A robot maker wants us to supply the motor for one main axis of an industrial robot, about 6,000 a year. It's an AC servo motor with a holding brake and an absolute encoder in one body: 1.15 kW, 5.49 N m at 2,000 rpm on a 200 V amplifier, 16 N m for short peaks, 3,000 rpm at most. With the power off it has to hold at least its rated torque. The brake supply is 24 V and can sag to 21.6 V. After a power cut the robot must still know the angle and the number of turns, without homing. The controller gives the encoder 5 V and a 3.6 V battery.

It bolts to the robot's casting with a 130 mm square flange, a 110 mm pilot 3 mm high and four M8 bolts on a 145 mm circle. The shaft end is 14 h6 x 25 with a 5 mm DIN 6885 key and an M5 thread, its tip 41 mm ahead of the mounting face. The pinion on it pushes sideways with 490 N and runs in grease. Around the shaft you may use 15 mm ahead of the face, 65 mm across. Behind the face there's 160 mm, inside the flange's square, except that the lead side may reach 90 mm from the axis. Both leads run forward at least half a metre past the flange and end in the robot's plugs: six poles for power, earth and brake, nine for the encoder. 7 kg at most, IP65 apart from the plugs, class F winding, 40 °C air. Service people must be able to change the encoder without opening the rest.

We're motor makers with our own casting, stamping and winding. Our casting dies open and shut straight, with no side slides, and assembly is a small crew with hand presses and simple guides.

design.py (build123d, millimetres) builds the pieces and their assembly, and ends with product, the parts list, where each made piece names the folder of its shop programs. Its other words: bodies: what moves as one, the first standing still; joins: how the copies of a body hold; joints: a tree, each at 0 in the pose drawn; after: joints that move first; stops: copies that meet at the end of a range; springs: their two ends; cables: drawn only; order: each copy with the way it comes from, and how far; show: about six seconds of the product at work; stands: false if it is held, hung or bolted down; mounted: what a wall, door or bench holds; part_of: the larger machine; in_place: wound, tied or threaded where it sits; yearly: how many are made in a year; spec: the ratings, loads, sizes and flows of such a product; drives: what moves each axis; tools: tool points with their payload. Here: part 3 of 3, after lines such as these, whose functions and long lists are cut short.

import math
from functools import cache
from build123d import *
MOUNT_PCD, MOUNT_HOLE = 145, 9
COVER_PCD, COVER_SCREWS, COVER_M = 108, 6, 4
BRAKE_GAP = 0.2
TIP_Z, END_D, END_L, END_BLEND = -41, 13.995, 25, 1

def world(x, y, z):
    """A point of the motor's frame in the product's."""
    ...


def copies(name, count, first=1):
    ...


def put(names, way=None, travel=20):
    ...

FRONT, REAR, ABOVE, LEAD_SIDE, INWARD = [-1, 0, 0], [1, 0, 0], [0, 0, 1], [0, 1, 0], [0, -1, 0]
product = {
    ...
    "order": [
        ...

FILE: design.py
        put("Centre washer-1", REAR), put("Centre screw-1", REAR), put(copies("Wing screw", 2, 3), REAR, 30),
        put("Board plug-1", LEAD_SIDE, 6),
        put("Cover gasket-1", REAR, 45),
        {"group": "cover", "steps": [put("Cover-1"), put("Encoder grommet-1", LEAD_SIDE, 10)]},
        put("@cover", REAR, 45),
        put(copies("Cover screw", COVER_SCREWS), REAR, 60),
        put("Earth lug-1", LEAD_SIDE), put("Earth washer-1", LEAD_SIDE), put("Earth screw-1", LEAD_SIDE), put("Block gasket-1", LEAD_SIDE),
        put("Brake plug-1", LEAD_SIDE),
        {"group": "block", "steps": [put("Lead block-1"), put("Lead bush-1", FRONT, 8)]},
        put("@block", LEAD_SIDE),
        put(copies("Block screw", 2), LEAD_SIDE), put("Encoder clip-1", LEAD_SIDE), put("Cable clip-1", LEAD_SIDE), put("Clip washer-1", LEAD_SIDE), put("Clip screw-1", LEAD_SIDE),
        put("Output key-1", ABOVE),
        put(["Power plug-1", "Encoder plug-1"], ABOVE),
    ],
    "show": [
        {"move": {"brake": BRAKE_GAP}, "seconds": 0.4},
        {"move": {"shaft": 1080}, "seconds": 2.5},
        {"move": {"shaft": 990}, "seconds": 0.7},
        {"move": {"shaft": 0}, "seconds": 2.2},
        {"move": {"brake": 0}, "seconds": 0.4},
    ],
    "stands": False,
    "mounted": ["Front flange-1"],
    "spec": {
        "grams": 6000,
        "volts": 200, "watts": 1150, "ip": 65,
        "work": [{"drive": "brake", "by": "motor", "out": "brake", "travel": BRAKE_GAP, "rated": 340}],
        "mates": [["Front flange-1", f"PCD {MOUNT_PCD}"]],
        "loads": [{"on": "Shaft-1", "newtons": 490, "way": [0, 0, -1], "at": world(0, 0, TIP_Z + END_L / 2)}, {"joint": "shaft", "newton_metres": 16}],
    },
}
